Glazing contractors and the hire firms that serve them need a walk-behind vacuum glass lifting robot. One person must be able to fetch a pane from the rack, take it across an outdoor building site and set it in its frame, where today four people carry it. The machine works in rain and dust and with no mains supply nearby, goes through ordinary doorways when empty, and is handled by people who had ten minutes of instruction. Hire firms repair it themselves, so wearing parts should be standard ones that any dealer stocks. Overnight it charges from an earthed 230 V 16 A socket.

The maker is a steel fabrication shop. It has no gear cutting, and the budget holds no money for dies or moulds.

| Target | Value |
|---|---|
| Yearly volume | 150 |
| Reach ahead of the front wheels | at least 0.45 m with 250 kg, 0.9 m with 140 kg |
| Height of the pane's centre, pane ahead of the wheels | at least 1.9 m with 250 kg, 2.4 m with 140 kg |
| Pane's position | upright to flat; a quarter turn in its own plane; facing ahead or to either side |
| Sideways placing, machine standing | at least 80 mm in all |
| Hold on an upright pane after one vacuum supply fails (EN 13155) | twice the rated load |
| Travel width, empty, mains lead unplugged | at most 750 mm |
| Mass, ready for work | at most 520 kg |
| Travel | 5 km/h; a 10 % ramp with 250 kg |
| Running time | one 8-hour shift |
| Cost of parts and labour | at most €12,000 |

**Design reasoning**

**What the pane does to the machine**

A 250 kg pane weighs 2,450 N and hangs ahead of the front wheels, so tipping forwards comes first. The second case is 140 kg at full reach. The third is an upright pane held only by friction after a vacuum fault. The doorway caps the width, so sideways stability can't come from a wide track.

**Counterweight or legs under the pane**

Legs that reach forward under the pane would save weight, but they stand where the wall and the pane's lower edge must go. I choose a counterbalanced machine: two driven wheels in front, a steered pair behind, and steel plates over the rear.

The boom pivot sits far back. The column leans 13°, which puts the pivot 1,083 mm behind the front axle. With the boom in, the cups are then 716 mm ahead of the axle. By estimate the machine weighs 598 kg, centred 608 mm behind the axle, so it tips at 598 × 608 / 716 = 508 kg. A plumb column on the same foot would move the pane 261 mm forward and bring that down to less than 375 kg.

The ballast is ten laser-cut 25 mm plates of about 20.6 kg. Without them the machine would tip at about 210 kg. They slide on pegs, so they come off for transport.

**Lift and reach**

Hydraulics would be compact, but they bring a power pack, and leaks beside glass. Self-locking 24 V screw actuators hold the load without power and can be swapped by a hire firm.

With the boom level, the pane asks for 2,450 N × 1.80 m = 4.4 kN·m at the pivot; booms and head add about 1.3 by estimate. Two 10 kN actuators on a 436 mm lever give 8.7 kN·m. At 55° the lever shrinks to 249 mm, which gives 5.0 kN·m, while the pane with the boom in asks for only 2.9, and booms and head for less than 1.3.

The outer boom is a 120 × 100 × 4 tube and the inner one 100 × 80 × 4, both S355. That leaves 6 mm a side for acetal pads over shims, which take up the tolerance of stock tube. At the lift stubs the pane bends the booms with 2,450 N × 1.38 m = 3.4 kN·m, about 58 MPa if the outer one took it alone. A third actuator gives 500 mm of stroke.

**Tilting through 128°**

The head must go from leaning back to cups down. A 210 mm lever straight on the tilt axis would need 2 × 210 × sin 64° = 377 mm of stroke. Instead the actuator turns a rocker through 79°, and a chain from 13 to 8 teeth makes 128° of it with a stroke of 286 mm.

The pane's moment is 2,450 N × 0.496 m = 1.2 kN·m. On the small sprocket's 49.8 mm pitch radius that pulls the chain with 24 kN, or about 28 with the head's own weight; the 24B-1 chain bears 160 kN. With the boom at its top and the pane plumb, the 15 kN actuator has a 185 mm lever: 15 × 0.185 × 8/13 = 1.7 kN·m, against 1.4 for pane and head. The large pitch also allows laser-cut teeth, so the shop needs no gear cutting.

**Turns by hand**

Swing and rotation happen once per pane, and the cost aim rules out two more drives. A block swings 90° each way and is pinned every 45°. The crossbar turns on a 30 mm spindle of 42CrMo4, held by a friction washer and an index plunger. At the block's face the pane bends the spindle with 2,450 N × 0.232 m = 568 N·m, 214 MPa.

**Cups and two vacuum circuits**

Four bought 325 mm cups slide on an H-frame of square tubes that fit in each other with 2 mm of play. Stops keep the middles of two cups on one upright at least 332 mm apart. Two circuits, each with its own pump, check valve and tank, serve two diagonal cups, so the pane stays balanced if one fails. A cup seals on 323 mm. At 60 kPa, where the alarm sounds, it presses with 4,916 N, which at a friction of 0.5 holds 2,458 N. One circuit therefore holds 4,916 / 2,450 = 2.01 times the load; with 290 mm cups it would be 1.6 times, and 1.86 at 70 kPa.

**Drive, side shift and steering**

A bought 24 V transaxle replaces two hub drives and their controllers. On a 10 % ramp with 250 kg it must give about 200 N·m, with 2 % for rolling; its peak is 260. Its brake holds 8 × 40 = 320 N·m.

For sideways placing, the chassis rides on two 35 mm chromed bars behind the axle, and a small actuator moves it 50 mm each way. Moving only the head would put that mass at the end of the boom.

The rear fork turns 90° each way by hand. A spring in its head tube lifts the chassis as the rear wheels get light. After 2 mm, at 130 kg left on them, a switch opens and the machine only creeps, draws the boom in or takes back the last move. This measures the forward tipping margin at any reach; a load cell on the boom would need the reach as well.

Two arms with rollers fold out at the sides. The rollers hang 9 mm off the floor, so the machine can still drive.

**How the shop makes it**

Tubes are sawn and drilled in jigs, plates laser-cut, covers folded or rolled from sheet, pins and bosses turned, the swing block and wear pads milled. The frames are MAG-welded, and bores that must line up are reamed afterwards. The structure is S355, covers and ballast S235. Nothing needs a die. Actuators, chain, wheels, cups, bushes and pumps are bought.

**Hoses, cables and batteries**

Two 12 V 80 Ah batteries sit low behind the axle. The vacuum runs through two steel pipes on the outer boom, then through coiled hoses that follow the stroke. The tilt cable is clipped along the boom's left side. Each kind of signal lead has its own plug size.

**Assembly and service**

Axle and hood come first, then fork, stabilisers and ballast, before anything overhangs. Booms, head, frame, vacuum parts and control box follow, and the batteries are connected last. The front pads slide out at the boom's mouth, and the gauges come off the column on one plate.

**Check against the brief**

- Volume: met; 150 a year needs jigs, but no dies.
- Reach: met by geometry, 516 mm and about 1,015 mm ahead of the tyres. Tipping at full reach, about 263 kg by estimate, is to be tested. With 140 kg the rear wheels keep about 150 kg at the 0.9 m asked, but only about 130 kg with the boom right out, where the overload switch opens.
- Height: met, 2.22 m with the boom in and 2.71 m with it out.
- Pane's position: met ahead; lying flat needs the boom at 7° below level or lower. Missed to either side: the head turns the pane there, but the stabilisers keep it from the wall.
- Sideways placing: met, 100 mm.
- Hold on one circuit: not shown yet. At an assumed friction of 0.5 it is 2.34 at 70 kPa, but only 2.01 at the 60 kPa where the alarm sounds. Friction on wet glass is to be tested; if it is less than 0.5, still wider cups must go in before release, with their stops further apart.
- Travel width: met, 642 mm with the frame swung aside, 692 mm with the side shift at its end.
- Mass: missed, about 598 kg. Taking off four plates would meet it, but lower the tipping load from 508 to about 390 kg. I keep the plates: with four fewer, a 250 kg pane would leave about 90 kg on the rear wheels and open the overload switch. The buyer must say whether 598 kg is acceptable, given that the plates come off for transport.
- Travel: 5.0 km/h unloaded, met, at 400° a second on 400 mm wheels. The ramp isn't shown: with the pane uphill the peak torque is enough for short climbs, but 200 N·m is twice the rated 96, and the transaxle's maker must say how long it bears that. With the pane downhill it is to be tested, as the overload switch may then allow only creeping.
- Running time: to be tested. Charging overnight: met; with a fifth for losses, 80 Ah × 1.2 / 8 A = 12 h, and the shift leaves 16.
- Cost: not costed; quotes and shop hours must be added up before release. Hand turns, the single transaxle, stock tube and laser-cut sprockets serve it.
- Rain and dust: open. The control box is IP54, but the charger is only IP44, which doesn't keep dust out; one of IP54 must replace it. Actuators, transaxle, pumps and hand controls still need a stated rating.
- Standard wearing parts: missed for the wear pads and the spindle's friction washer, which the shop makes; stock ones must replace them.
- One operator, ten minutes of instruction: to be tested with newcomers.

One weak spot remains: no switch checks the stabilisers, so the operator must remember to fold them out before swinging a pane aside. Before release the machine needs an interlock that lets a pane be swung, lifted or carried aside only while both arms are folded out. As the arms now reach about 0.3 m past such a pane, into the wall where it is to be set, they must be made to end behind it; sideways tipping is then to be tested. The pane stands 332 mm from the machine's middle and the tyres already reach 310 mm, so shorter arms hardly widen the stance. Their place, length and height off the floor have to be worked out together with the tipping load, then the switches on them and a lock for the swing, which is turned by hand. The model has neither these arms nor the interlock.

design.py (build123d, millimetres) builds the pieces and their assembly, and ends with product, the parts list, where each made piece names the folder of its shop programs. Its other words: bodies: what moves as one, the first standing still; joins: how the copies of a body hold; joints: a tree, each at 0 in the pose drawn; stops: copies that meet at the end of a range; loops: pins that close a linkage; couples: gears, screws, belts and cables; rolls: how it runs on the floor; springs: their two ends; cables: drawn only; order: each copy with the way it comes from, and how far; show: about six seconds of the product at work; along: threaded on before the wire is fixed; carries: the load of its use; yearly: how many are made in a year; spec: the ratings, loads, sizes and flows of such a product; drives: what moves each axis; tools: tool points with their payload; tolerances: datums, sizes and fits that matter, by piece. Part 1 of 5:

FILE: design.py
"""Walk-behind vacuum glazing robot for panes of 250 kg: 24 V, screw actuators, four cups on a swinging H-frame."""

from math import acos, asin, atan2, cos, degrees, dist, hypot, pi, radians, sin, sqrt, tan

from build123d import *


# x runs from the front axle to the rear, y to the operator's right.
FRONT, REAR, LEFT, RIGHT, DOWN, UP = (-1, 0, 0), (1, 0, 0), (0, -1, 0), (0, 1, 0), (0, 0, -1), (0, 0, 1)
SIDES = (-1, 1)
WELD_PLAY = 0.3  # on the diameter of a cut hole that takes a welded boss
RUN = 0.05  # off a pin that runs in a bush
PRESS = 0.06  # interference of bushes, spring pins and the spindle
EDGE_BREAK = 0.3  # cut edges that a hand meets are chamfered in the program, or tumbled
PITCH = {4: 0.7, 5: 0.8, 6: 1, 8: 1.25, 10: 1.5, 12: 1.75, 16: 2, 20: 2.5, 24: 3}
END_TAP = 24  # depth of the M10 and M12 threads in the ends of shafts
PIN_D, PIN_HEAD, PIN_NUT, PIN_THREAD, PIN_NIP = 20, 8, 16, 30, 0.3  # shoulder pins of stabilisers and tilt drive

# Front axle and side shift
WHEEL_D, WHEEL_W, WHEEL_Y, RIM_D = 400, 75, 235, 260
AXLE_Z, AXLE_D, KEY_W, KEY_H, KEY_L = WHEEL_D / 2, 25, 8, 7, 50  # key to DIN 6885 A
HUB_FROM, HUB_TO = 232, 292  # the cap ends inside the tyre, so that no steel touches a pane carried at the side
CAP_D, CAP_T = 50, 16
CARRIER_Y, CARRIER_T = 208, 12
FLANGE_PCD, FLANGE_PILOT = 74, 50  # the transaxle's mounting flange
BAR_D, BAR_X, BAR_Z, CHROME = 35, 128, (95, 300), 0.02
GUIDE_Y, GUIDE_T, GUIDE_R = 128, 20, 35
SHIFT, SHIFT_Z, SHIFT_EYES, SHIFT_EYE_W = 50, 185, (112, -188), 28
WASHER_D, WASHER_T = 48, 5

# Chassis
FLOOR = 60
COLUMN_X, COLUMN_LEAN, COLUMN_TOP = 790, 13, 1222
COLUMN_L, COLUMN_W, COLUMN_WALL = 180, 100, 4
HALF = COLUMN_W / 2
PIVOT_X, PIVOT_Z, PIVOT_D, PIVOT_BOSS_D, PIVOT_BOSS_L = 1083, 1190, 25, 50, 101
RAIL_W, RAIL_H, RAIL_WALL, RAIL_TO = 40, 120, 3, 772
BULKHEAD_X, BULKHEAD_T, BULKHEAD_TOP, DUCT_Z = 170, 12, 340, 150
RAIL_FROM = BULKHEAD_X + BULKHEAD_T
BEARER_W, BEARER_H, BEARER_L, BEARER_X, SOCKET_D = 40, 60, 340, (230, 420), 20
PLATE, CAP_SHEET = 8, 3
LIFT_FOOT, LIFT_Y, LIFT_EYE_W, LIFT_PIN = (473, 150), 110, 32, 25
LIFT_END = LIFT_Y + LIFT_EYE_W / 2 + 1
DECK_Z, DECK_T, DECK_TO, STOP_Z = 585, 10, 1222, 310
PEGS, PEG_D = ((988, 470), (1138, 470)), 25
WEIGHT_T, WEIGHT_COUNT = 25, 5
WEIGHT = [(812, 192, 15), (985, 192, 20), (1040, 372, 45), (1297, 372, 25), (1297, 555, 25), (888, 555, 25)]
HAND_SLOT = (1055, 520, 175, 28)
GUARD_S, GUARD_H, GUARD_W, GUARD_T, GUARD_HORN, GUARD_HOLE = 90, 35, 330, 10, 120, 25
GAUGE_S, GAUGE_Y, METER_S, HOSE_OUT_S, UNION_Y, HOSE_IN_S, HOSE_Y = 985, 27, 880, 1065, 22, 871, 14  # s: along the column
DIAL_SCREWS, DIAL_FROM, DIAL_TO, DIAL_HOLES = [(y, s) for y in (-33, 33) for s in (858, 1025)], 849, 1110, (74, 30)
RIVET_NUT, RIVET_GRIP = {5: (7, 12), 6: (9, 14), 8: (11, 15.5)}, 4  # hole and length

# Hood and battery box
SHEET = 2
HOOD_W, HOOD_FRONT, HOOD_REAR, HOOD_TOP, HOOD_LOW, HOOD_R = 312, -120, 208, 450, 120, 190
HOOD_PATH = [(HOOD_REAR, HOOD_TOP), (HOOD_FRONT, HOOD_TOP), (HOOD_FRONT, HOOD_LOW)]
HOOD_SCREWS = [(BULKHEAD_X + BULKHEAD_T / 2, z) for z in (145, 270)]
BOX_X, BOX_L, BOX_W, BOX_H = 325, 230, 566, 236
BOX_Z = FLOOR + RAIL_H + BEARER_H
LID_PLAY, LID_H, LID_SCREW_Y, LID_SCREW_DOWN = 0.6, 24, 25, 16
LID_TOP = BOX_H + 1.5 + SHEET
BATTERY_L, BATTERY_W, BATTERY_H, BATTERY_Y, TERMINAL, POST_H, LUG_D = 168, 260, 211, 143, (-60, 100), 8, 26
CLAMP_T, STUD_L, STUD_TOP, BOX_HOLE_Z, BOX_HOLE_Y, DRAIN_D = 4, 240, 228, 410, 14, 8

# Pump housing and control box, along and across the column
WALL, COVER_Y = 4, HALF - 1 - SHEET
HOUSING_FRONT, HOUSING_LOW, HOUSING_TOP = -285, 490, 885
HOUSING_REAR = 2 * COLUMN_WALL - COLUMN_L / 2 - sqrt(WALL * (4 * COLUMN_WALL - WALL))  # on the column's round corner
HOUSING_PATH = [(HOUSING_REAR, -HALF), (HOUSING_FRONT, -HALF), (HOUSING_FRONT, COVER_Y)]
HOUSING_PLAN = [(HOUSING_FRONT, -HALF, 2 * WALL), (-COLUMN_L / 2, -HALF), (-COLUMN_L / 2, COVER_Y), (HOUSING_FRONT, COVER_Y)]
VISOR_FROM, VISOR_TO, VISOR_ROOT, VISOR_L, VISOR_DROOP = -190, -100, 12, 65, 15
POSTS, POST_D = ((-270, 503), (-105, 503), (-270, 872), (-105, 600)), 12
FOOT, VALVE_FOOT = 4, 4.5  # feet of the bought units; the valve's screws end short of the wear pad
PUMPS, PUMP_FEET = ((-188, 545), (-188, 618)), 56
TANKS, TANK_FEET, TANK_D, TANK_L, TANK_PORT = ((-232, 735), (-140, 735)), 38, 64, 150, 16
CHARGER, CHARGER_FEET = (-190, 738), 120
INLET, INLET_FEET, EARTH = (-178, 562), 40, (-108, 540)
ALARM, ALARM_FEET = (-230, -36), 42
GRIP_SWITCHES, SENSE_IN, SENSOR_IN_S = ((30, 1000), (30, 1045)), (-30, 1060), 520
CASE_AT, CASE_L, CASE_H, CASE_D, CASE_LID = (-75, 785), 240, 320, 110, 10
CASE_SCREWS = [(x, y) for x in (-90, -10) for y in (-138, 138)]
CASE_DUCTS, DUCT_D, PANEL_Z = ((60, -3), (-50, -3)), 20, 8
CASE_CORNERS = [(sx * (CASE_L / 2 - 8), sy * (CASE_H / 2 - 8)) for sx in SIDES for sy in SIDES]
GLAND_X, GLAND_Z = (90, 58, 26, -6, -38), (92, 60)
LOW_GLANDS, TOP_GLANDS = [(x, z) for z in GLAND_Z for x in GLAND_X], [(x, GLAND_Z[1]) for x in GLAND_X[::2]] + [(-70, GLAND_Z[0])]
BUTTON_Y, BUTTON_Z = (105, 25), 78
CONTROLLER, CONTROLLER_FEET, CONTACTOR, CONTACTOR_FEET, FUSE, FUSE_FEET = (32, -62), 58, (-68, -70), 36, (48, -128), 40
CONTROLLER_H, CONTACTOR_H, FUSE_H = 36, 44, 24
BOARD_AT, BOARD_L, BOARD_W, BOARD_T, STANDOFF_L = (0, 70), 196, 118, 1.6, 12
BOARD_HOLES = [(x, y) for x in (-92, 0, 92) for y in (-53, 53)]
MOTOR_PLUGS, POWER_PLUG = [(x, -46) for x in range(-50, 79, 32)], (-82, -30)
HALL_PLUGS = [(x + 8, 19.5) for x, _ in MOTOR_PLUGS]
PENDANT_PLUG, CONTROL_PLUG, OVERLOAD_PLUG, VALVE_PLUG, *GRIP_PLUGS, ALARM_PLUG = [(x, 48) for x in (-68, -38, -18, 17, 36, 54, 72)]

# Stabilisers
LEG_AT, LEG_FOLD, LEG_SWING = (300, 145), 10, 80
LEG_W, LEG_H, LEG_WALL, LEG_TAIL, LEG_L = 70, 40, 4, 35, 450
LEG_GAP, LEG_PLATE, LEG_LOCK, LEG_STOP_D, WEB_W = 44, 10, 65, 16, 42
LEG_DROOP, ROLLER_RISE = 4, 19  # the hinge leans outward: the roller is 36 clear of the floor folded and 9 swung out
LEG_ROOT, LEG_GRIP = HALF + RAIL_W, LEG_GAP + 2 * LEG_PLATE
ROLLER_D, ROLLER_W = 110, 42

# Steering and tiller
STEER_X, STEER_RANGE = 1140, 90
REAR_D, REAR_W, REAR_Y, REAR_RIM = 250, 60, 69, 160
SPACER_L, END_SPACER_L, SPACER_D = 36, 16, 32
BEARING_D, BEARING_W = 52, 15  # 6205
FORK_Y, FORK_T, FORK_W, FORK_FOOT = 118, 12, 40, 65
CROWN_Z, CROWN_T, CROWN_R, CROWN_PIN, CROWN_PIN_D = 275, 20, 133, 52, 16
STEM_D, STEM_HEAD, STEM_NUT_D, STEM_TOP_D = BAR_D, (44, 5), 30, 25
HEAD_TUBE_D, POCKET_D, THRUST_T = 63, 53, 4
# Overload guard: a spring in the head tube lifts the chassis off the fork as the load on the rear wheels runs out, and 2 mm of lift, at 130 kg, open the switch
STEM_SPRING_D, STEM_SPRING_WIRE, STEM_SPRING_L, STEM_SPRING_FREE, STEM_TRAVEL = 50, 6.5, 54, 74, 4
SENSOR_X, SENSOR_D, SENSOR_L, SENSOR_GAP = STEER_X - 70, 18, 55, 3
DUST_T, KM_T = 3, 7  # KM6 nut, M30 x 1.5
BLOCK_Z, BLOCK_W, BLOCK_H = 614, 50, 38
TILLER_AT, TILLER_LEAN, TILLER_FOLD = (20, 675), 12.5, 45
TILLER_D, TILLER_WALL, TILLER_RISE, TILLER_R, TILLER_RUN = 27, 3, 330, 80, 235
EYE_W, EYE_L, TILLER_STOP, TILLER_STOP_D = 30, 46, 40, 14
ARM_Z, ARM_W, ARM_H, ARM_WALL, ARM_TO, ARM_SWITCH, ARM_SCREWS = 275, 40, 70, 3, 385, 260, (10, 26)
POD_L, GRIP_L, TILLER_TIES, TIE_W = 95, 102, (125, 328), 4.8
TILLER_LEAD_D, TILLER_LEAD_AT = 7, -70  # the control cable, and its angle round the tube

# Boom: u along it to the rear and w square to it, both from the pivot
BOOM_DIP, LIFT_RANGE = 3, (-30, 55)
BOOM_W, BOOM_H, BOOM_WALL, BOOM_AXIS, BOOM_FROM, BOOM_TO = 100, 120, 4, 160, -978, 100
BOOM_TOP, BOOM_LOW = BOOM_AXIS + BOOM_H / 2, BOOM_AXIS - BOOM_H / 2
PACKER_T = 5
CHEEK_Y = BOOM_W / 2 + PACKER_T
CHEEK = [(90, 167, 6), (-308, 167, 20), (-335, 128, 20), (-5, -112, 70), (90, -55, 40)]
FLAG_L = 32
LIFT_EYE, STUB_D = (-418, 147), 40
PIPE_D, PIPE_Y, PIPE_W, PIPE_FROM, PIPE_BRACKETS, TWIN_CLAMP_U, TWIN_HALF, TWIN_SINK = 16, 22, 243, -660, (-625, -108), -390, 17, 4
VALVE_U, VALVE_L, VALVE_FEET, LIFTING_EYE_U = -15, 70, 45, 35
FITTING_SEAT, FITTING_L = 14, 36
PIPE_TO = VALVE_U - VALVE_L / 2 - FITTING_SEAT
TAIL_THREAD, TAIL_SEAT, TAIL_L = 12, 20, 40  # hose tails, M12 x 1
INNER_W, INNER_H, INNER_WALL, INNER_FROM, INNER_TO = 80, 100, 4, -1067, 65
STROKE, STROKE_OUT = 500, 10
PAD_L, PAD_W, PAD_T, PAD_LIP, PAD_LIP_H, PAD_SINK = 80, 62, 4.5, 4, 10, 11
PAD_U, PAD_HOLES = (BOOM_FROM + PAD_L / 2, 20), (6.2, 4.3)  # front and rear
SHIM_T = 1.2  # chosen from 0.3 to 2.5 to suit each pair of tubes, for 0.3 of play a side, and changed as the pads wear
PAD_SCREWS = [(x, y) for x in (-22, 22) for y in (-18, 18)]
RAM_W, RAM_FOOT, RAM_EYE, RAM_CLAMP_U, RAM_TUBE_D = 60, -191, -945, -738, 40
HALF_CLAMP, CLAMP_BOLTS, CLAMP_SINK = 30, 26, 8  # DIN 3015, group 5
EYE_BOLT, SMALL_EYE_W, BOSS_D = 12, 30, 30
BOOM_CLIPS, NOSE_CLIPS, CLIP_RISE, CLIP_T = ((-490, 194), (-700, 191), (-940, 190)), ((-800, 298), (-745, 298)), 15, 2

# Nose and tilt drive
TILT_AT, TILT_RANGE, TILT_SHAFT_D = (-1310, 88), (-86, 42), 30
CHAIN_P, ROLLER, CHAIN_LINKS, CHAIN_RISE, SPROCKET_T = 38.1, 25.4, 18, 16, 22  # ISO 606 24B-1, which bears 5.5 times the pull of the rated load
SMALL_TEETH, LARGE_TEETH, CENTRES = 8, 13, 139.6
ROCKER_L, ROCKER_W, ROCKER_T, ROCKER_Y, ROCKER_LEAN, ROCKER_HUB_D = 210, 66, 10, 28.4, 7.5, 40
TILT_FOOT, TILT_PIN, ROCKER_BOSS_D, PIN_SINK = (-440, 310), 16, 34, 5
NOSE = [(-1345, 42, 30), (-922, 38, 18), (-922, 82, 18), (-995, 94, 8), (-995, 268, 25), (-416, 272, 8), (-416, 336, 18), (-480, 322, 60), (-1040, 322, 60), (-1134, 250), (-1392, 120, 45)]
TENSION, COLLAR_D, COLLAR_T, COLLAR_SEAT, LUG_AT, LUG_T, ADJUSTER_UP = 6, 60, 16, 5, 38, 15, 11
HUB_D, NOSE_PLAY = 42, 1.2

# Head: distances ahead of the tilt axis
KNUCKLE_L, HEAD_T, DISC_D = 110, 12, 180
SWING_X, SWING_RANGE, SWING_PLATE_R, SWING_LOCK, SWING_GAP = 164, 90, 66, 46, 70.8
SWING_BLOCK_W, SWING_BLOCK_H, SWING_BLOCK_L = 60, 62, 100
LOCK_D, LOCK_L, LEG_LOCK_L = 16, 108, 73
PLUNGER_PIN, PLUNGER_THREAD, PLUNGER_STROKE = 10, 10, 12
SPINDLE_D, SPINDLE_SEAT, FRICTION_T, INDEX_T, INDEX_R, INDEX_HOLES = 30, 40, 3, 10, 78, 8
DISC_SPRING_H = 3.8  # 4.1 free; it presses with 4.6 kN, so that friction washer and bush hold 69 N m
BACK_X = SWING_X + SWING_BLOCK_L
INDEX_X = BACK_X + HEAD_T + FRICTION_T
CROSS_HUB_L, ROLL = 74, 3.5

# H-frame and cups
CROSS_L, UPRIGHT_L, FRAME_WALL, SLEEVE_WALL = 1280, 840, 2.5, 4
CROSS, CROSS_SLEEVE, UPRIGHT, HOLDER = 60, 70, 50, 60  # squares to EN 10219 that slide in each other with 2 of play
CROSS_SLEEVE_L, HOLDER_L, END_STOP, INNER_STOP, STOP_PIN, STOP_PROUD = 120, 90, 14, 118, 6, 5
UPRIGHT_AT, HOLDER_AT = (-335, 560), ((305, -345), (280, -170))
NUT_D, NUT_L = 20, 12
CUP_BOSS_D, CUP_BOSS_L, CUP_STEM_D, CUP_TRAVEL = 32, 74, 20, 10
SPRING_D, SPRING_WIRE, SPRING_L, SPRING_FREE = 30, 2.5, 28, 40
CUP_D, CUP_H, CUP_THREAD, CUP_RECESS, CUP_SEAL = 325, 52, 20, 3.5, 2

# Bought grommets and flanged bushes: bore, outside, length, flange diameter, flange thickness
GROMMET, DUCT_SLEEVE = [(16, DUCT_D + 0.5, length, 23, 1.5) for length in (6, 18)]
BUSH_20, BUSH_25, BUSH_30, BUSH_35 = (20, 23, 16.5, 30, 1.5), (25, 32, 30, 38, 4), (30, 34, 26, 42, 2), (35, 41, 30, 47, 3)


def step(start, length, angle):
    """The point a length away from start, at an angle from the first axis."""
    return start[0] + length * cos(radians(angle)), start[1] + length * sin(radians(angle))


def facing(at, way, x=None):
    """A frame at a point, its z along a direction."""
    return Location(Plane(origin=at, z_dir=way, x_dir=x or (UP if abs(way[0]) > 0.9 else REAR)))


def side(y):
    """The frame of an upright plate drawn in side view, its thickness running to the left from y."""
    return Pos(0, y, 0) * Rot(90, 0, 0)


def both(frame, inside, thickness):
    """Left and right place of a side plate."""
    return [frame * side(-inside), frame * side(inside + thickness)]


def outward(frame, at, y):
    """Left and right place on a cross axis, z pointing out."""
    return [frame * facing((at[0], s * y, at[1]), (0, s, 0)) for s in SIDES]


def point(frame, x=0, y=0, z=0):
    return tuple((frame * Pos(x, y, z)).position)


def way(frame, direction):
    return tuple(Vector(point(frame, *direction)) - frame.position)


def aimed(foot, eye, axis=RIGHT):
    """The frames of an actuator's case and rod: z from foot to eye, y along the pins."""
    along = (Vector(eye) - Vector(foot)).normalized()
    return [Location(Plane(origin=at, z_dir=along, x_dir=Vector(axis).cross(along))) for at in (foot, eye)]


def on_column(x, z):
    """A point of the side view, across and along the column."""
    return step((0, 0), hypot(x - COLUMN_X, z), degrees(atan2(z, x - COLUMN_X)) + COLUMN_LEAN)


def off_column(a, s):
    return step((COLUMN_X, 0), hypot(a, s), degrees(atan2(s, a)) - COLUMN_LEAN)


def column_face(sign, z):
    """The x of the column's front (-1) or rear (1) face at a height."""
    return COLUMN_X + z * tan(radians(COLUMN_LEAN)) + sign * COLUMN_L / 2 / cos(radians(COLUMN_LEAN))


def feet(at, half, upright=False):
    return [step(at, s * half, 90 * upright) for s in SIDES]


def on_case(x, y):
    """A point of the control box's back, across and along the column."""
    return CASE_AT[0] - x, CASE_AT[1] + y


FLANGE_HOLES = [step((0, 0), FLANGE_PCD / 2, a) for a in range(45, 360, 90)]
ROCKER_AT = step(TILT_AT, CENTRES, CHAIN_RISE)
LEG_LOCKS = [step(LEG_AT, LEG_LOCK, LEG_FOLD + turn) for turn in (0, LEG_SWING)]
LEG_STOPS = [step(step(LEG_AT, 85, LEG_FOLD), (LEG_W + LEG_STOP_D) / 2, LEG_FOLD - 90), step(step(LEG_AT, 48, LEG_FOLD + LEG_SWING), (LEG_W + LEG_STOP_D) / 2, LEG_FOLD + LEG_SWING + 90)]
TILLER_STOPS = [step(step((0, 0), TILLER_STOP, a), (TILLER_D + TILLER_STOP_D) / 2, a + s * 90) for a, s in ((90 - TILLER_LEAN, 1), (90 - TILLER_LEAN - TILLER_FOLD, -1))]
TILLER_BEND = step(step((0, 0), EYE_W / 2 + TILLER_RISE, 90 - TILLER_LEAN), TILLER_R, -TILLER_LEAN)
TILLER_END = (TILLER_BEND[0] + TILLER_RUN, TILLER_BEND[1] + TILLER_R)
POD_FROM = TILLER_END[0] - GRIP_L - POD_L
ARM_FROM = ARM_Z * tan(radians(TILLER_LEAN)) + TILLER_D / 2 / cos(radians(TILLER_LEAN))
VISOR_PATH = [(COVER_Y, 0), (-HALF - VISOR_ROOT, 0), step((-HALF - VISOR_ROOT, 0), VISOR_L, 180 + VISOR_DROOP)]
HOUSING_TAPS = [p for at in PUMPS for p in feet(at, PUMP_FEET)] + [p for at in TANKS for p in feet(at, TANK_FEET)] + feet(CHARGER, CHARGER_FEET, True) + feet(INLET, INLET_FEET) + [EARTH]


# Sketches and features that many pieces share

def outline(corners):
    """A polygon; a corner with a third number is rounded with that radius."""
    with BuildSketch() as sketch:
        Polygon(*[c[:2] for c in corners], align=None)
        for c in corners:
            if len(c) > 2:
                fillet(sketch.vertices().sort_by_distance((c[0], c[1], 0))[0], c[2])
    return sketch.sketch


def oblong(x0, x1, y0, y1, r=0):
    return outline([(x, y, r) if r else (x, y) for x, y in ((x0, y0), (x1, y0), (x1, y1), (x0, y1))])


def disc(d, at=(0, 0), bore=0):
    with BuildSketch() as sketch:
        with Locations(at):
            Circle(d / 2)
            if bore:
                Circle(bore / 2, mode=Mode.SUBTRACT)
    return sketch.sketch


def link(*circles):
    """The taut outline round circles (x, y, radius) that are listed anticlockwise."""
    spans = []
    for a, b in zip(circles, circles[1:] + circles[:1]):
        out = degrees(atan2(b[1] - a[1], b[0] - a[0]) - acos((a[2] - b[2]) / dist(a[:2], b[:2])))
        spans.append((step(a, a[2], out), step(b, b[2], out)))
    with BuildSketch() as sketch:
        with BuildLine():
            for (a, b), (c, _) in zip(spans, spans[1:] + spans[:1]):
                Line(a, b)
                TangentArc(b, c, tangent=Vector(b) - Vector(a))
        make_face()
    return sketch.sketch


def hollow(w, h, wall, at=(0, 0)):
    """A cold-formed hollow section to EN 10219, its corners twice the wall."""
    with BuildSketch() as sketch:
        with Locations(at):
            RectangleRounded(w, h, 2 * wall)
            RectangleRounded(w - 2 * wall, h - 2 * wall, wall, mode=Mode.SUBTRACT)
    return sketch.sketch


def hexagon(across, bore=0):
    with BuildSketch() as sketch:
        RegularPolygon(across / 2, 6, major_radius=False)
        if bore:
            Circle(bore / 2, mode=Mode.SUBTRACT)
    return sketch.sketch


def strip(path, thickness, radius):
    """The section of bent sheet that lies to the left of a path, with one inside radius."""
    heads = [degrees(atan2(b[1] - a[1], b[0] - a[0])) for a, b in zip(path, path[1:])]
    near, far = [path[0]], [step(path[0], thickness, heads[0] + 90)]
    for corner, before, after in zip(path[1:], heads, heads[1:]):
        turn = (after - before + 180) % 360 - 180
        near.append((*corner, radius + thickness * (turn > 0)))
        far.append((*step(corner, thickness / cos(radians(turn / 2)), before + turn / 2 + 90), radius + thickness * (turn < 0)))
    return outline(near + [path[-1], step(path[-1], thickness, heads[-1] + 90)] + far[::-1])


def trough(width, height):
    """The outside of a U."""
    return [(-width / 2, height), (-width / 2, 0), (width / 2, 0), (width / 2, height)]


def half(corners):
    """A half section (radius, height) to revolve about z."""
    return Plane.XZ * outline(corners)


def stepped(steps, bores=(), edge=0.5):
    """The half section of a turned piece from z = 0 up: (diameter, length) outside and inside, its edges chamfered."""
    def flank(parts, sign):
        corners, z = [], 0
        for k, (d, length) in enumerate(parts):
            r = d / 2
            low = d and edge and (k == 0 or sign * (d - parts[k - 1][0]) > 2 * edge)
            high = d and edge and (k == len(parts) - 1 or sign * (d - parts[k + 1][0]) > 2 * edge)
            corners += [(r - sign * edge, z), (r, z + edge)] if low else [(r, z)]
            z += length
            corners += [(r, z - edge), (r - sign * edge, z)] if high else [(r, z)]
        return corners
    return half(flank(steps, 1) + flank(bores or [(0, sum(length for _, length in steps))], -1)[::-1])


def holes(d, *centres, plane=Plane.XY):
    """Holes right through, square to a plane."""
    with Locations(plane):
        with Locations(*centres):
            Cylinder(d / 2, 3000, mode=Mode.SUBTRACT)


def drilled(d, at, into, depth):
    with Locations(facing(at, into)):
        Cylinder(d / 2, depth, align=(Align.CENTER, Align.CENTER, Align.MIN), mode=Mode.SUBTRACT)


def tapped(d, at, into, depth):
    """A blind coarse thread, its core hole three pitches deeper."""
    drilled(d, at, into, depth)
    drilled(round(d - PITCH[d], 1), at, into, depth + 3 * PITCH[d])


def prism(sketch, start, end, plane=Plane.XY, mode=Mode.ADD):
    """Extrudes a sketch between two levels above a plane."""
    return extrude(plane.offset(start) * sketch, end - start, dir=plane.z_dir, mode=mode)


# Axle carrier

def make_carrier_plate():
    with BuildPart() as part:
        extrude(link((0, AXLE_Z, 54), *[(BAR_X, z, GUIDE_R) for z in BAR_Z]), CARRIER_T)
        extrude(outline([(58, 170, 10), (126, 128, 10), (126, 268, 10), (58, 228, 10)]), CARRIER_T, mode=Mode.SUBTRACT)
        holes(FLANGE_PILOT + 0.4, (0, AXLE_Z))
        holes(9, *[(x, AXLE_Z + z) for x, z in FLANGE_HOLES])
        holes(BAR_D, *[(BAR_X, z) for z in BAR_Z])
    return part.part


def make_shift_lug():
    with BuildPart() as part:
        extrude(outline([(-CARRIER_Y, -18), (SHIFT_EYES[1] + 16, -18, 10), (SHIFT_EYES[1] + 16, 18, 10), (-CARRIER_Y, 18)]), 12)
        holes(EYE_BOLT, (SHIFT_EYES[1], 0))
    return part.part


def make_guide_bar():
    length = 2 * (CARRIER_Y + CARRIER_T)
    with BuildPart() as part:
        revolve(stepped([(BAR_D - RUN - 2 * CHROME, length)], edge=1), Axis.Z)
        tapped(10, (0, 0, 0), UP, END_TAP)
        tapped(10, (0, 0, length), DOWN, END_TAP)
    return part.part


def make_end_washer():
    with BuildPart() as part:
        extrude(disc(WASHER_D, bore=11), WASHER_T)
    return part.part


def make_hub_cap():
    with BuildPart() as part:
        revolve(half([(5.5, 0), (CAP_D / 2, 0), (CAP_D / 2, CAP_T - 3), (CAP_D / 2 - 3, CAP_T), (11.2, CAP_T), (5.5, CAP_T - 5.7)]), Axis.Z)
    return part.part


# Chassis weldment

def make_column():
    with BuildPart() as part:
        extrude(hollow(COLUMN_L, COLUMN_W, COLUMN_WALL), 1400)
        for z, keep in ((FLOOR, Keep.TOP), (COLUMN_TOP, Keep.BOTTOM)):
            split(bisect_by=Plane((0, 0, z / cos(radians(COLUMN_LEAN))), z_dir=(-sin(radians(COLUMN_LEAN)), 0, cos(radians(COLUMN_LEAN)))), keep=keep)
        holes(PIVOT_BOSS_D, on_column(PIVOT_X, PIVOT_Z), plane=Plane.XZ)
        for s in SIDES:
            drilled(RIVET_NUT[8][0], (COLUMN_L / 2, s * GUARD_HOLE, GUARD_S + GUARD_H / 2), FRONT, COLUMN_WALL)
            drilled(DUCT_D, (-COLUMN_L / 2, s * HOSE_Y, HOSE_IN_S), REAR, COLUMN_WALL)
        for d, (y, s) in [(DIAL_HOLES[0], (0, GAUGE_S)), (DIAL_HOLES[0], (0, HOSE_OUT_S)), (DIAL_HOLES[1], (0, METER_S)), (DUCT_D, (0, SENSOR_IN_S))] + [(4, at) for at in DIAL_SCREWS]:
            drilled(d, (COLUMN_L / 2, y, s), FRONT, COLUMN_WALL)
        for d, (a, s) in [(RIVET_NUT[6][0], on_case(*at)) for at in CASE_SCREWS] + [(DUCT_D, on_case(*CASE_DUCTS[1])), (DUCT_D, SENSE_IN)] + [(10, at) for at in GRIP_SWITCHES]:
            drilled(d, (a, HALF, s), LEFT, COLUMN_WALL)
    return part.part


def make_instrument_plate():
    """Comes off the column with gauges, meter and unions on it, so that their hoses can be reached."""
    edge = HALF - 2 * COLUMN_WALL
    with BuildPart() as part:
        extrude(oblong(-edge, edge, DIAL_FROM, DIAL_TO, 6), PLATE)
        holes(4.5, *DIAL_SCREWS)
        holes(10, *feet((0, GAUGE_S), GAUGE_Y))
        holes(16, (0, METER_S))
        holes(17, *feet((0, HOSE_OUT_S), UNION_Y))
    return part.part


def make_tube_cap(w, h, wall, thickness=CAP_SHEET):
    """Closes a hollow section; it leaves half the wall for the weld."""
    with BuildPart() as part:
        extrude(oblong((wall - w) / 2, (w - wall) / 2, (wall - h) / 2, (h - wall) / 2, 1.5 * wall), thickness)
    return part.part


def make_column_cap():
    return make_tube_cap(round(COLUMN_L / cos(radians(COLUMN_LEAN))), COLUMN_W, COLUMN_WALL)


def make_bush_boss(d, bush, length):
    with BuildPart() as part:
        revolve(stepped([(d, length)], [(bush[1], length)]), Axis.Z)
    return part.part


def make_pivot_boss():
    return make_bush_boss(PIVOT_BOSS_D - 0.2, BUSH_25, PIVOT_BOSS_L)


def make_rail():
    with BuildPart() as part:
        prism(hollow(RAIL_W, RAIL_H, RAIL_WALL, (0, FLOOR + RAIL_H / 2)), RAIL_FROM, RAIL_TO, Plane.YZ)
        holes(LIFT_PIN, LIFT_FOOT, plane=Plane.XZ)
        drilled(DRAIN_D, (RAIL_TO - 30, 0, FLOOR), UP, RAIL_WALL)
    return part.part


def make_rail_cap():
    return make_tube_cap(RAIL_H, RAIL_W, RAIL_WALL)


def make_tapped_shaft(d, length, thread=10):
    with BuildPart() as part:
        revolve(stepped([(d, length)], edge=1), Axis.Z)
        tapped(thread, (0, 0, 0), UP, END_TAP)
        tapped(thread, (0, 0, length), DOWN, END_TAP)
    return part.part


def make_lift_shaft():
    """Welded to the inner walls of the rails, so that the washers lie flat."""
    return make_tapped_shaft(LIFT_PIN - 0.1, 2 * LIFT_END)


def make_bulkhead():
    edge = HOOD_W / 2 - SHEET
    with BuildPart() as part:
        extrude(oblong(-edge, edge, FLOOR, BULKHEAD_TOP, 8), BULKHEAD_T)
        holes(44, (0, DUCT_Z))
        extrude(outline([(-45, 200, 15), (45, 200, 15), (105, 315, 15), (-105, 315, 15)]), BULKHEAD_T, mode=Mode.SUBTRACT)
        extrude(oblong(-38, 38, 78, 114, 15), BULKHEAD_T, mode=Mode.SUBTRACT)
        for s in SIDES:
            for _, z in HOOD_SCREWS:
                tapped(6, (s * edge, z, BULKHEAD_T / 2), (-s, 0, 0), 12)
    return part.part


def make_guide_cheek():
    with BuildPart() as part:
        extrude(disc(2 * GUIDE_R), GUIDE_T)
        extrude(oblong(0, BULKHEAD_X - BAR_X, -GUIDE_R, GUIDE_R), GUIDE_T)
        holes(BUSH_35[1], (0, 0))
    return part.part


def make_shift_post():
    length = BULKHEAD_X - BAR_X - SHIFT_EYE_W / 2
    with BuildPart() as part:
        revolve(stepped([(BOSS_D, length)], [(EYE_BOLT, length)]), Axis.Z)
    return part.part


def make_gusset():
    top = HOUSING_LOW - WALL
    with BuildPart() as part:
        extrude(outline([(560, FLOOR), (column_face(-1, FLOOR), FLOOR), off_column(-COLUMN_L / 2, top), (*off_column(-250, top), 10), (650, 200, 60), (560, FLOOR + RAIL_H + 10, 8)]), PLATE)
        extrude(oblong(590, 690, 85, 155, 20), PLATE, mode=Mode.SUBTRACT)
    return part.part


def make_bearer():
    with BuildPart() as part:
        prism(hollow(BEARER_W, BEARER_H, RAIL_WALL, (0, -BEARER_H / 2)), -BEARER_L / 2, BEARER_L / 2, Plane.XZ)
        for s in SIDES:
            drilled(9, (0, s * BATTERY_Y, 0), DOWN, RAIL_WALL)
            drilled(SOCKET_D, (0, s * BATTERY_Y, -BEARER_H), UP, RAIL_WALL)
    return part.part


EAR_FROM, EAR_TO, EAR_OUT, DROOP = 240, 410, 235, tan(radians(LEG_DROOP))


def make_belly_plate():
    """Ties the two lower ears together under the rails."""
    edge = LEG_ROOT - (LEG_GAP + LEG_PLATE) * DROOP
    with BuildPart() as part:
        extrude(oblong(EAR_FROM, EAR_TO, -edge, edge), LEG_PLATE)
        extrude(oblong(EAR_FROM + 25, EAR_TO - 25, -HALF, HALF, 20), LEG_PLATE, mode=Mode.SUBTRACT)
    return part.part


def make_stabiliser_ear():
    root = LEG_ROOT - LEG_GAP * DROOP
    with BuildPart() as part:
        extrude(outline([(EAR_FROM, root), (EAR_TO, root), (EAR_TO, 150, 20), (320, EAR_OUT, 25), (270, EAR_OUT, 20), (EAR_FROM, 200, 20)]), LEG_PLATE)
        holes(PIN_D, LEG_AT)
        holes(LEG_STOP_D + WELD_PLAY, *LEG_STOPS)
        holes(LOCK_D + 0.5, *LEG_LOCKS)
    return part.part


def make_stabiliser_web():
    """Leads the thrust of a loaded stabiliser from its ear into a bearer."""
    low, top = FLOOR + (LEG_GAP + LEG_PLATE) / cos(radians(LEG_DROOP)), FLOOR + RAIL_H
    with BuildPart() as part:
        extrude(outline([(0, low), (WEB_W, low - WEB_W * DROOP), (WEB_W, top), (0, top)]), PLATE)
    return part.part


def make_rod(d, length):
    with BuildPart() as part:
        extrude(disc(d), length)
    return part.part


def make_shoulder_pin(d, grip, nut, threaded, across):
    """A hexagon head, a plain shank through both plates, and the thread beyond them; the shoulder lets the nut nip the plates and no more."""
    with BuildPart() as part:
        revolve(stepped([(across + 4, PIN_HEAD), (d - RUN, grip - PIN_NIP), (nut, threaded + PIN_NIP)]), Axis.Z)
        prism(disc(2 * across) - hexagon(across), 0, PIN_HEAD, mode=Mode.SUBTRACT)
    return part.part


def make_stabiliser_stop():
    return make_rod(LEG_STOP_D, LEG_GRIP)


def make_rear_plate():
    low = STOP_Z + DECK_T
    with BuildPart() as part:
        extrude(outline([(890, low, 10), (STEER_X - CROWN_PIN_D, low, 10), (DECK_TO - 4, 440, 30), (DECK_TO - 4, DECK_Z), (950, DECK_Z, 10)]), PLATE)
        holes(PEG_D + WELD_PLAY, *PEGS)
        extrude(outline([(985, 350, 15), (1115, 350, 15), (1155, 425, 15), (1000, 425, 15)]), PLATE, mode=Mode.SUBTRACT)
        extrude(oblong(1035, 1185, 510, 560, 15), PLATE, mode=Mode.SUBTRACT)
    return part.part


def make_deck():
    front, edge = column_face(1, DECK_Z + DECK_T), HALF + PLATE
    with BuildPart() as part:
        extrude(outline([(front, -edge), (DECK_TO, -edge, 8), (DECK_TO, edge, 8), (front, edge)]), DECK_T)
        holes(HEAD_TUBE_D + WELD_PLAY, (STEER_X, 0))
    return part.part


def make_steering_stop():
    with BuildPart() as part:
        extrude(oblong(column_face(1, STOP_Z + DECK_T), STEER_X - CROWN_PIN_D / 2, -HALF - PLATE, HALF + PLATE), DECK_T)
        extrude(disc(2 * CROWN_PIN - CROWN_PIN_D - 2, (STEER_X, 0)), DECK_T)
        holes(HEAD_TUBE_D + WELD_PLAY, (STEER_X, 0))
        holes(SENSOR_D, (SENSOR_X, 0))
        extrude(oblong(975, 1040, -35, 35, 15), DECK_T, mode=Mode.SUBTRACT)
    return part.part


HEAD_TUBE_Z, HEAD_TUBE_TOP, POCKET_L = CROWN_Z + CROWN_T + THRUST_T, DECK_Z + DECK_T, STEM_SPRING_L + BUSH_35[4]


def make_head_tube():
    """Its bore is reamed through after welding; the spring stands in the pocket at its lower end."""
    length = HEAD_TUBE_TOP - HEAD_TUBE_Z
    with BuildPart() as part:
        revolve(stepped([(HEAD_TUBE_D, length)], [(POCKET_D, POCKET_L), (BUSH_35[1], length - POCKET_L)]), Axis.Z)
    return part.part


def make_weight_peg():
    """Welded in the chamfer of its inner end and dressed flush, so that the weights lie flat."""
    length, r = PLATE + WEIGHT_COUNT * WEIGHT_T - 3, PEG_D / 2
    with BuildPart() as part:
        revolve(half([(0, 0), (r - 4, 0), (r, 4), (r, length - 1), (r - 1, length), (0, length)]), Axis.Z)
        tapped(10, (0, 0, length), DOWN, END_TAP)
    return part.part


def make_counterweight():
    x, z, length, width = HAND_SLOT
    with BuildPart() as part:
        extrude(outline(WEIGHT), WEIGHT_T)
        extrude(oblong(x - length / 2, x + length / 2, z - width / 2, z + width / 2, 10), WEIGHT_T, mode=Mode.SUBTRACT)
        holes(PEG_D + 1.4, *PEGS)
    return part.part


def make_toe_guard():
    right = [(GUARD_W / 2, 0, 6), (GUARD_W / 2, GUARD_HORN, 6), (GUARD_W / 2 - 20, GUARD_HORN, 6), (GUARD_W / 2 - 20, GUARD_H, 6)]
    with BuildPart() as part:
        extrude(outline(right + [(-x, y, r) for x, y, r in right[::-1]]), GUARD_T)
        holes(9, *feet((0, GUARD_H / 2), GUARD_HOLE))
    return part.part


# Covers

def make_hood_skin():
    with BuildPart() as part:
        prism(strip(HOOD_PATH, SHEET, HOOD_R - SHEET), SHEET - HOOD_W / 2, HOOD_W / 2 - SHEET, Plane.XZ)
    return part.part


def make_hood_side():
    opening = [(-56, HOOD_LOW), (-56, 256, 30), (40, 256, 20), (95, 326, 15), (BULKHEAD_X - 10, 326, 15), (BULKHEAD_X - 10, HOOD_LOW)]
    with BuildPart() as part:
        extrude(outline([HOOD_PATH[0], (*HOOD_PATH[1], HOOD_R), HOOD_PATH[2], *opening, (HOOD_REAR, HOOD_LOW, 5)]), SHEET)
        holes(7, *HOOD_SCREWS)
    return part.part


TRAY_HOLES = [(x - BOX_X, s * BATTERY_Y) for x in BEARER_X for s in SIDES]


def make_battery_tray():
    with BuildPart() as part:
        prism(strip(trough(BOX_W, BOX_H), SHEET, SHEET), SHEET - BOX_L / 2, BOX_L / 2 - SHEET, Plane.YZ)
        holes(9, *TRAY_HOLES)
        holes(DRAIN_D, (0, 0))
    return part.part


def make_box_wall(duct):
    with BuildPart() as part:
        extrude(outline([(-BOX_W / 2, BOX_H), (-BOX_W / 2, 0, 2 * SHEET), (BOX_W / 2, 0, 2 * SHEET), (BOX_W / 2, BOX_H)]), SHEET)
        holes(RIVET_NUT[5][0], *feet((0, LID_TOP - LID_SCREW_DOWN), LID_SCREW_Y))
        if duct:
            holes(DUCT_D, *feet((0, BOX_HOLE_Z - BOX_Z), BOX_HOLE_Y))
    return part.part


def make_box_front():
    return make_box_wall(False)


def make_box_back():
    return make_box_wall(True)


LID_L, LID_W = BOX_L + 2 * (SHEET + LID_PLAY), BOX_W + 2 * (SHEET + LID_PLAY)


def make_battery_lid():
    with BuildPart() as part:
        prism(strip(trough(LID_W, LID_H), SHEET, SHEET), 2 * SHEET - LID_L / 2, LID_L / 2 - 2 * SHEET, Plane.YZ)
        prism(strip(trough(LID_L, LID_H), SHEET, SHEET), 2 * SHEET - LID_W / 2, LID_W / 2 - 2 * SHEET, Plane.XZ)
        holes(6, *feet((0, LID_SCREW_DOWN), LID_SCREW_Y), plane=Plane.YZ)
    return part.part


def make_battery_frame():
    x, y = BATTERY_L / 2 + 0.25, BATTERY_W / 2 + 0.25
    with BuildPart() as part:
        extrude(oblong(5 - BOX_L / 2, BOX_L / 2 - 5, 2 * SHEET - BOX_W / 2, BOX_W / 2 - 2 * SHEET, 4), CLAMP_T)
        for s in SIDES:
            extrude(oblong(-x, x, s * BATTERY_Y - y, s * BATTERY_Y + y, 4), CLAMP_T, mode=Mode.SUBTRACT)
        holes(9, *TRAY_HOLES)
        holes(DRAIN_D, (0, 0))
    return part.part


def make_battery_clamp():
    with BuildPart() as part:
        extrude(oblong(BEARER_X[0] - BOX_X - 15, BEARER_X[1] - BOX_X + 15, -15, 15, 5), CLAMP_T)
        holes(9, *[(x - BOX_X, 0) for x in BEARER_X])
    return part.part


def make_pump_housing():
    with BuildPart() as part:
        prism(strip(HOUSING_PATH[::-1], WALL, WALL), HOUSING_LOW, HOUSING_TOP)
        for a, s in HOUSING_TAPS:
            drilled(4, (a, -HALF, s), RIGHT, WALL)
    return part.part


def make_housing_floor():
    with BuildPart() as part:
        extrude(outline(HOUSING_PLAN), WALL)
        holes(12, (-150, 0), (-230, 0))
    return part.part


def make_housing_roof():
    with BuildPart() as part:
        extrude(outline(HOUSING_PLAN), WALL)
        prism(strip(VISOR_PATH[::-1], WALL, WALL), VISOR_FROM, VISOR_TO, Plane.YZ)
        holes(4, *feet(ALARM, ALARM_FEET))
        holes(8, ALARM)
    return part.part


def make_cover_post():
    length = HALF - WALL + COVER_Y
    with BuildPart() as part:
        extrude(disc(POST_D), length)
        tapped(5, (0, 0, length), DOWN, 10)
    return part.part


def make_housing_cover():
    """Slides out forward from behind the control box; its notch passes the pumps' wires."""
    a, s = on_case(*CASE_DUCTS[0])
    with BuildPart() as part:
        extrude(oblong(HOUSING_FRONT, -COLUMN_L / 2 - 1, HOUSING_LOW - WALL, HOUSING_TOP + WALL, 3), SHEET)
        holes(6, *POSTS)
        extrude(oblong(a - 12, 0, s - 12, s + 12, 8), SHEET, mode=Mode.SUBTRACT)
    return part.part


def make_mounting_panel():
    with BuildPart() as part:
        extrude(oblong(-101, 101, -148, 148, 4), WALL)
        holes(7, *CASE_SCREWS)
        holes(DUCT_D, *CASE_DUCTS)
        holes(4, *feet(CONTROLLER, CONTROLLER_FEET), *feet(CONTACTOR, CONTACTOR_FEET, True), *feet(FUSE, FUSE_FEET))
        holes(7.1, *[(BOARD_AT[0] + x, BOARD_AT[1] + y) for x, y in BOARD_HOLES])
    return part.part


def make_driver_board():
    with BuildPart() as part:
        extrude(oblong(-BOARD_L / 2, BOARD_L / 2, -BOARD_W / 2, BOARD_W / 2), BOARD_T)
        holes(4.3, *BOARD_HOLES)
        holes(3, *[(x + 3.2, y + s * 6.2) for x, y in MOTOR_PLUGS for s in SIDES], *feet((POWER_PLUG[0], POWER_PLUG[1] - 3.2), 10.9))  # pegs of the Mega-Fit sockets
    return part.part


# Stabilisers

def make_stabiliser_arm():
    with BuildPart() as part:
        prism(hollow(LEG_W, LEG_H, LEG_WALL), -LEG_TAIL, LEG_L, Plane.YZ)
        holes(32, (0, 0))
        holes(LOCK_D + 0.5, (LEG_LOCK, 0))
    return part.part


def make_stabiliser_sleeve():
    return make_bush_boss(31.8, BUSH_20, LEG_H)


def make_stabiliser_end():
    with BuildPart() as part:
        extrude(oblong(-LEG_W / 2, LEG_W / 2, -LEG_H / 2, LEG_H / 2, 2 * LEG_WALL), PLATE)
        extrude(disc(WASHER_D, (0, ROLLER_RISE)), PLATE)
        holes(AXLE_D + WELD_PLAY, (0, ROLLER_RISE))
    return part.part


def make_stabiliser_pin():
    return make_shoulder_pin(PIN_D, LEG_GRIP, PIN_NUT, PIN_THREAD, 30)


def make_roller_stub():
    length = PLATE + ROLLER_W + 1
    with BuildPart() as part:
        revolve(stepped([(AXLE_D, length)], edge=1), Axis.Z)
        tapped(10, (0, 0, length), DOWN, END_TAP)
    return part.part


# Steering

def make_fork_crown():
    with BuildPart() as part:
        extrude(disc(2 * CROWN_R, bore=STEM_D + 0.2), CROWN_T)
        holes(CROWN_PIN_D + WELD_PLAY, (CROWN_PIN, 0))
    return part.part


def make_steering_stop_pin():
    return make_rod(CROWN_PIN_D, STOP_Z + DECK_T + STEM_TRAVEL - 1 - CROWN_Z)


def make_fork_leg():
    with BuildPart() as part:
        extrude(disc(2 * FORK_FOOT, (0, REAR_D / 2)), FORK_T)
        extrude(oblong(-FORK_W / 2, FORK_W / 2, REAR_D / 2, CROWN_Z), FORK_T)
        holes(AXLE_D, (0, REAR_D / 2))
        holes(12, *feet((0, REAR_D / 2), 45))
    return part.part


DUST_Z = HEAD_TUBE_TOP + BUSH_35[4] + STEM_TRAVEL
STEM_THREAD = DUST_T + KM_T + 2


def make_steering_stem():
    """Welded round its head under the crown, so that the thrust washer lies flat."""
    top = BLOCK_Z + BLOCK_H - DUST_Z - STEM_THREAD
    with BuildPart() as part:
        revolve(stepped([STEM_HEAD, (STEM_D - 2 * RUN, DUST_Z - CROWN_Z), (STEM_NUT_D, STEM_THREAD), (STEM_TOP_D - RUN, top)]), Axis.Z)
        holes(10.2, (0, STEM_HEAD[1] + BLOCK_Z + BLOCK_H / 2 - CROWN_Z), plane=Plane.YZ)
    return part.part


def make_stem_spring():
    return make_ring(STEM_SPRING_D - 2 * STEM_SPRING_WIRE, STEM_SPRING_D, STEM_SPRING_L)


def make_dust_cap():
    """Sits on the stem's shoulder, and ends the stem's travel."""
    with BuildPart() as part:
        extrude(disc(HEAD_TUBE_D, bore=STEM_NUT_D + 0.5), DUST_T)
    return part.part


def make_rear_axle():
    return make_tapped_shaft(AXLE_D - 0.02, 2 * (FORK_Y + FORK_T) - 1)


def make_spacer(length):
    with BuildPart() as part:
        revolve(stepped([(SPACER_D, length)], [(AXLE_D + 1, length)]), Axis.Z)
    return part.part


def make_wheel_spacer():
    return make_spacer(SPACER_L)


def make_end_spacer():
    return make_spacer(END_SPACER_L)


def make_tiller_block():
    with BuildPart() as part:
        extrude(oblong(-BLOCK_W / 2, BLOCK_W / 2, -BLOCK_W / 2, BLOCK_W / 2), BLOCK_H)
        holes(STEM_TOP_D, (0, 0))
        holes(10.2, (0, BLOCK_H / 2), plane=Plane.YZ)
    return part.part


def make_tiller_lug():
    x, low = -TILLER_AT[0], BLOCK_Z + 6 - TILLER_AT[1]
    with BuildPart() as part:
        extrude(outline([(x - BLOCK_W / 2, low), (x + BLOCK_W / 2, low), (68, 5, 14), (-19, 68, 14), (x - BLOCK_W / 2, -10, 10)]), PLATE)
        holes(EYE_BOLT + 0.3, (0, 0))
        holes(TILLER_STOP_D + WELD_PLAY, *TILLER_STOPS)
    return part.part


def make_tiller_stop():
    return make_rod(TILLER_STOP_D, BLOCK_W + 2 * PLATE)


def make_tiller_eye():
    with BuildPart() as part:
        prism(oblong(-EYE_W / 2, EYE_W / 2, -EYE_W / 2, EYE_W / 2), -EYE_L / 2, EYE_L / 2)
        holes(EYE_BOLT + 0.2, (0, 0))
    return part.part


def make_tiller():
    start, knee = [step((0, 0), EYE_W / 2 + length, 90 - TILLER_LEAN) for length in (0, TILLER_RISE)]
    with BuildPart() as part:
        with BuildLine(Plane.XZ) as path:
            rise = Line(start, knee)
            bend = TangentArc(knee, (TILLER_BEND[0], TILLER_END[1]), tangent=rise % 1)
            Line(bend @ 1, TILLER_END)
        sweep(Plane((start[0], 0, start[1]), z_dir=(start[0], 0, start[1])) * disc(TILLER_D, bore=TILLER_D - 2 * TILLER_WALL), path.wire())
        drilled(6, (POD_FROM + POD_L / 2, 0, TILLER_END[1]), DOWN, TILLER_D)
    return part.part


def make_switch_arm():
    with BuildPart() as part:
        prism(hollow(ARM_W, ARM_H, ARM_WALL), ARM_FROM - 20, ARM_TO, Plane.YZ)
        split(bisect_by=Plane((ARM_FROM, 0, 0), z_dir=(cos(radians(TILLER_LEAN)), 0, -sin(radians(TILLER_LEAN)))))
        drilled(12.5, (ARM_SWITCH, 0, ARM_H / 2), DOWN, ARM_WALL)
        for back in ARM_SCREWS:
            drilled(5.5, (ARM_TO - back, 0, -ARM_H / 2), UP, ARM_WALL)
        drilled(DUCT_D, (ARM_FROM + 40, 0, -ARM_H / 2), UP, ARM_WALL)
    return part.part

def make_switch_arm_end():
    with BuildPart() as part:
        extrude(oblong(-ARM_H / 2, ARM_H / 2, -ARM_W / 2, ARM_W / 2, 2 * ARM_WALL), WASHER_T)
        holes(22.5, (0, 0))
    return part.part


def make_switch_arm_tongue():
    """Welded to the end plate and screwed to the arm's floor, so that both switches can be reached."""
    with BuildPart() as part:
        extrude(outline([(0, -12), (0, 12), (-sum(ARM_SCREWS), 12, 5), (-sum(ARM_SCREWS), -12, 5)]), PLATE)
        holes(5, *[(-back, 0) for back in ARM_SCREWS])
    return part.part


# Outer boom

def pad_places(u, half_w, half_h):
    """Frames on the top, bottom, left and right of a boom tube, z pointing out."""
    return [facing((u, y * half_w, BOOM_AXIS + z * half_h), (0, y, z)) for _, y, z in (UP, DOWN, LEFT, RIGHT)]


def make_outer_boom():
    """Tube with its inside seam scarfed."""
    with BuildPart() as part:
        prism(hollow(BOOM_W, BOOM_H, BOOM_WALL, (0, BOOM_AXIS)), BOOM_FROM, BOOM_TO, Plane.YZ)
        for place in pad_places(PAD_U[0], BOOM_W / 2, BOOM_H / 2):
            for at in PAD_SCREWS:
                drilled(6, point(place, *at), way(place, DOWN), BOOM_WALL)
        drilled(DRAIN_D, (BOOM_TO - 12, 0, BOOM_LOW), UP, BOOM_WALL)
        for s in SIDES:
            drilled(4, (VALVE_U + s * VALVE_FEET, 0, BOOM_TOP), DOWN, BOOM_WALL)
        for u, w in BOOM_CLIPS:
            drilled(4, (u, -BOOM_W / 2, w + CLIP_RISE), RIGHT, BOOM_WALL)
    return part.part


def make_boom_cap():
    return make_tube_cap(BOOM_H, BOOM_W, BOOM_WALL)


def make_cheek_packer():
    with BuildPart() as part:
        extrude(oblong(-300, 82, BOOM_LOW + 10, 162, 5), PACKER_T)
    return part.part


def make_boom_cheek():
    with BuildPart() as part:
        extrude(outline(CHEEK), PLATE)
        holes(PIVOT_D, (0, 0))
        holes(8, (0, FLAG_L))
        holes(EYE_BOLT + 0.3, (RAM_FOOT, RAM_W))
    return part.part


def make_eye_boss(inside, d=BOSS_D, bolt=EYE_BOLT):
    """Fills the room between a side plate and an actuator's eye."""
    length = inside - SMALL_EYE_W / 2 - 0.5
    with BuildPart() as part:
        revolve(stepped([(d, length)], [(bolt + 0.5, length)]), Axis.Z)
    return part.part


def make_cheek_boss():
    return make_eye_boss(CHEEK_Y)


def make_lift_pad():
    with BuildPart() as part:
        extrude(oblong(-55, 55, -36, 42, 10), PLATE)
        holes(LIFT_PIN + WELD_PLAY, (0, 0))
    return part.part


def make_lift_stub():
    pin = 2 * (LIFT_END - LIFT_Y)
    length = LIFT_END - BOOM_W / 2
    with BuildPart() as part:
        revolve(stepped([(LIFT_PIN, PLATE), (STUB_D, length - PLATE - pin), (LIFT_PIN - 0.1, pin)]), Axis.Z)
        tapped(10, (0, 0, length), DOWN, END_TAP)
    return part.part


def make_pipe_bracket():
    up = PIPE_W - BOOM_TOP
    with BuildPart() as part:
        extrude(outline([(-38, 0), (38, 0), (38, up + 16, 14), (-38, up + 16, 14)]), PLATE)
        holes(PIPE_D + 1, *feet((0, up), PIPE_Y))
    return part.part


def make_twin_clamp_plate():
    with BuildPart() as part:
        extrude(oblong(-15, 15, -38, 38, 3), PIPE_W - TWIN_HALF - BOOM_TOP)
        holes(6, (0, 0))
    return part.part


def make_vacuum_pipe():
    with BuildPart() as part:
        extrude(disc(PIPE_D, bore=PIPE_D - 4), PIPE_TO - PIPE_FROM)
    return part.part


def make_lifting_eye():
    with BuildPart() as part:
        extrude(outline([(-24, -22, 6), (24, -22, 6), (24, 48, 23), (-24, 48, 23)]), PLATE)
        holes(26, (0, 24))
    return part.part


def make_clamp_plate():
    with BuildPart() as part:
        extrude(oblong(-15, 15, -38, 38, 3), BOOM_LOW - RAM_W - HALF_CLAMP)
        holes(6, *feet((0, 0), CLAMP_BOLTS, True))
    return part.part


def make_pivot_pin():
    with BuildPart() as part:
        revolve(stepped([(PIVOT_D - RUN, 2 * (CHEEK_Y + PLATE) + PLATE + 3)], edge=1), Axis.Z)
    return part.part


def make_pin_flag():
    with BuildPart() as part:
        extrude(link((0, 0, 22), (0, FLAG_L, 17)), PLATE)
        holes(PIVOT_D + 0.2, (0, 0))
        holes(9, (0, FLAG_L))
    return part.part


# Inner boom and tilt drive

def make_inner_boom():
    with BuildPart() as part:
        prism(hollow(INNER_W, INNER_H, INNER_WALL, (0, BOOM_AXIS)), INNER_FROM, INNER_TO, Plane.YZ)
        for place in pad_places(PAD_U[1], INNER_W / 2, INNER_H / 2):
            for at in PAD_SCREWS:
                drilled(4, point(place, *at), way(place, DOWN), INNER_WALL)
    return part.part


def make_inner_cap():
    return make_tube_cap(INNER_H, INNER_W, INNER_WALL)


def make_front_wear_pad():
    """Slides into the outer boom's mouth until its lip stops it under the tips of four screws."""
    with BuildPart() as part:
        extrude(oblong(-PAD_W / 2, PAD_W / 2, -PAD_L / 2, PAD_L / 2 + PAD_LIP, 2), PAD_LIP_H)
        prism(oblong(-PAD_W, PAD_W, -PAD_L, PAD_L / 2), PAD_T, PAD_LIP_H, mode=Mode.SUBTRACT)
        holes(PAD_HOLES[0], *[(y, x) for x, y in PAD_SCREWS])
    return part.part
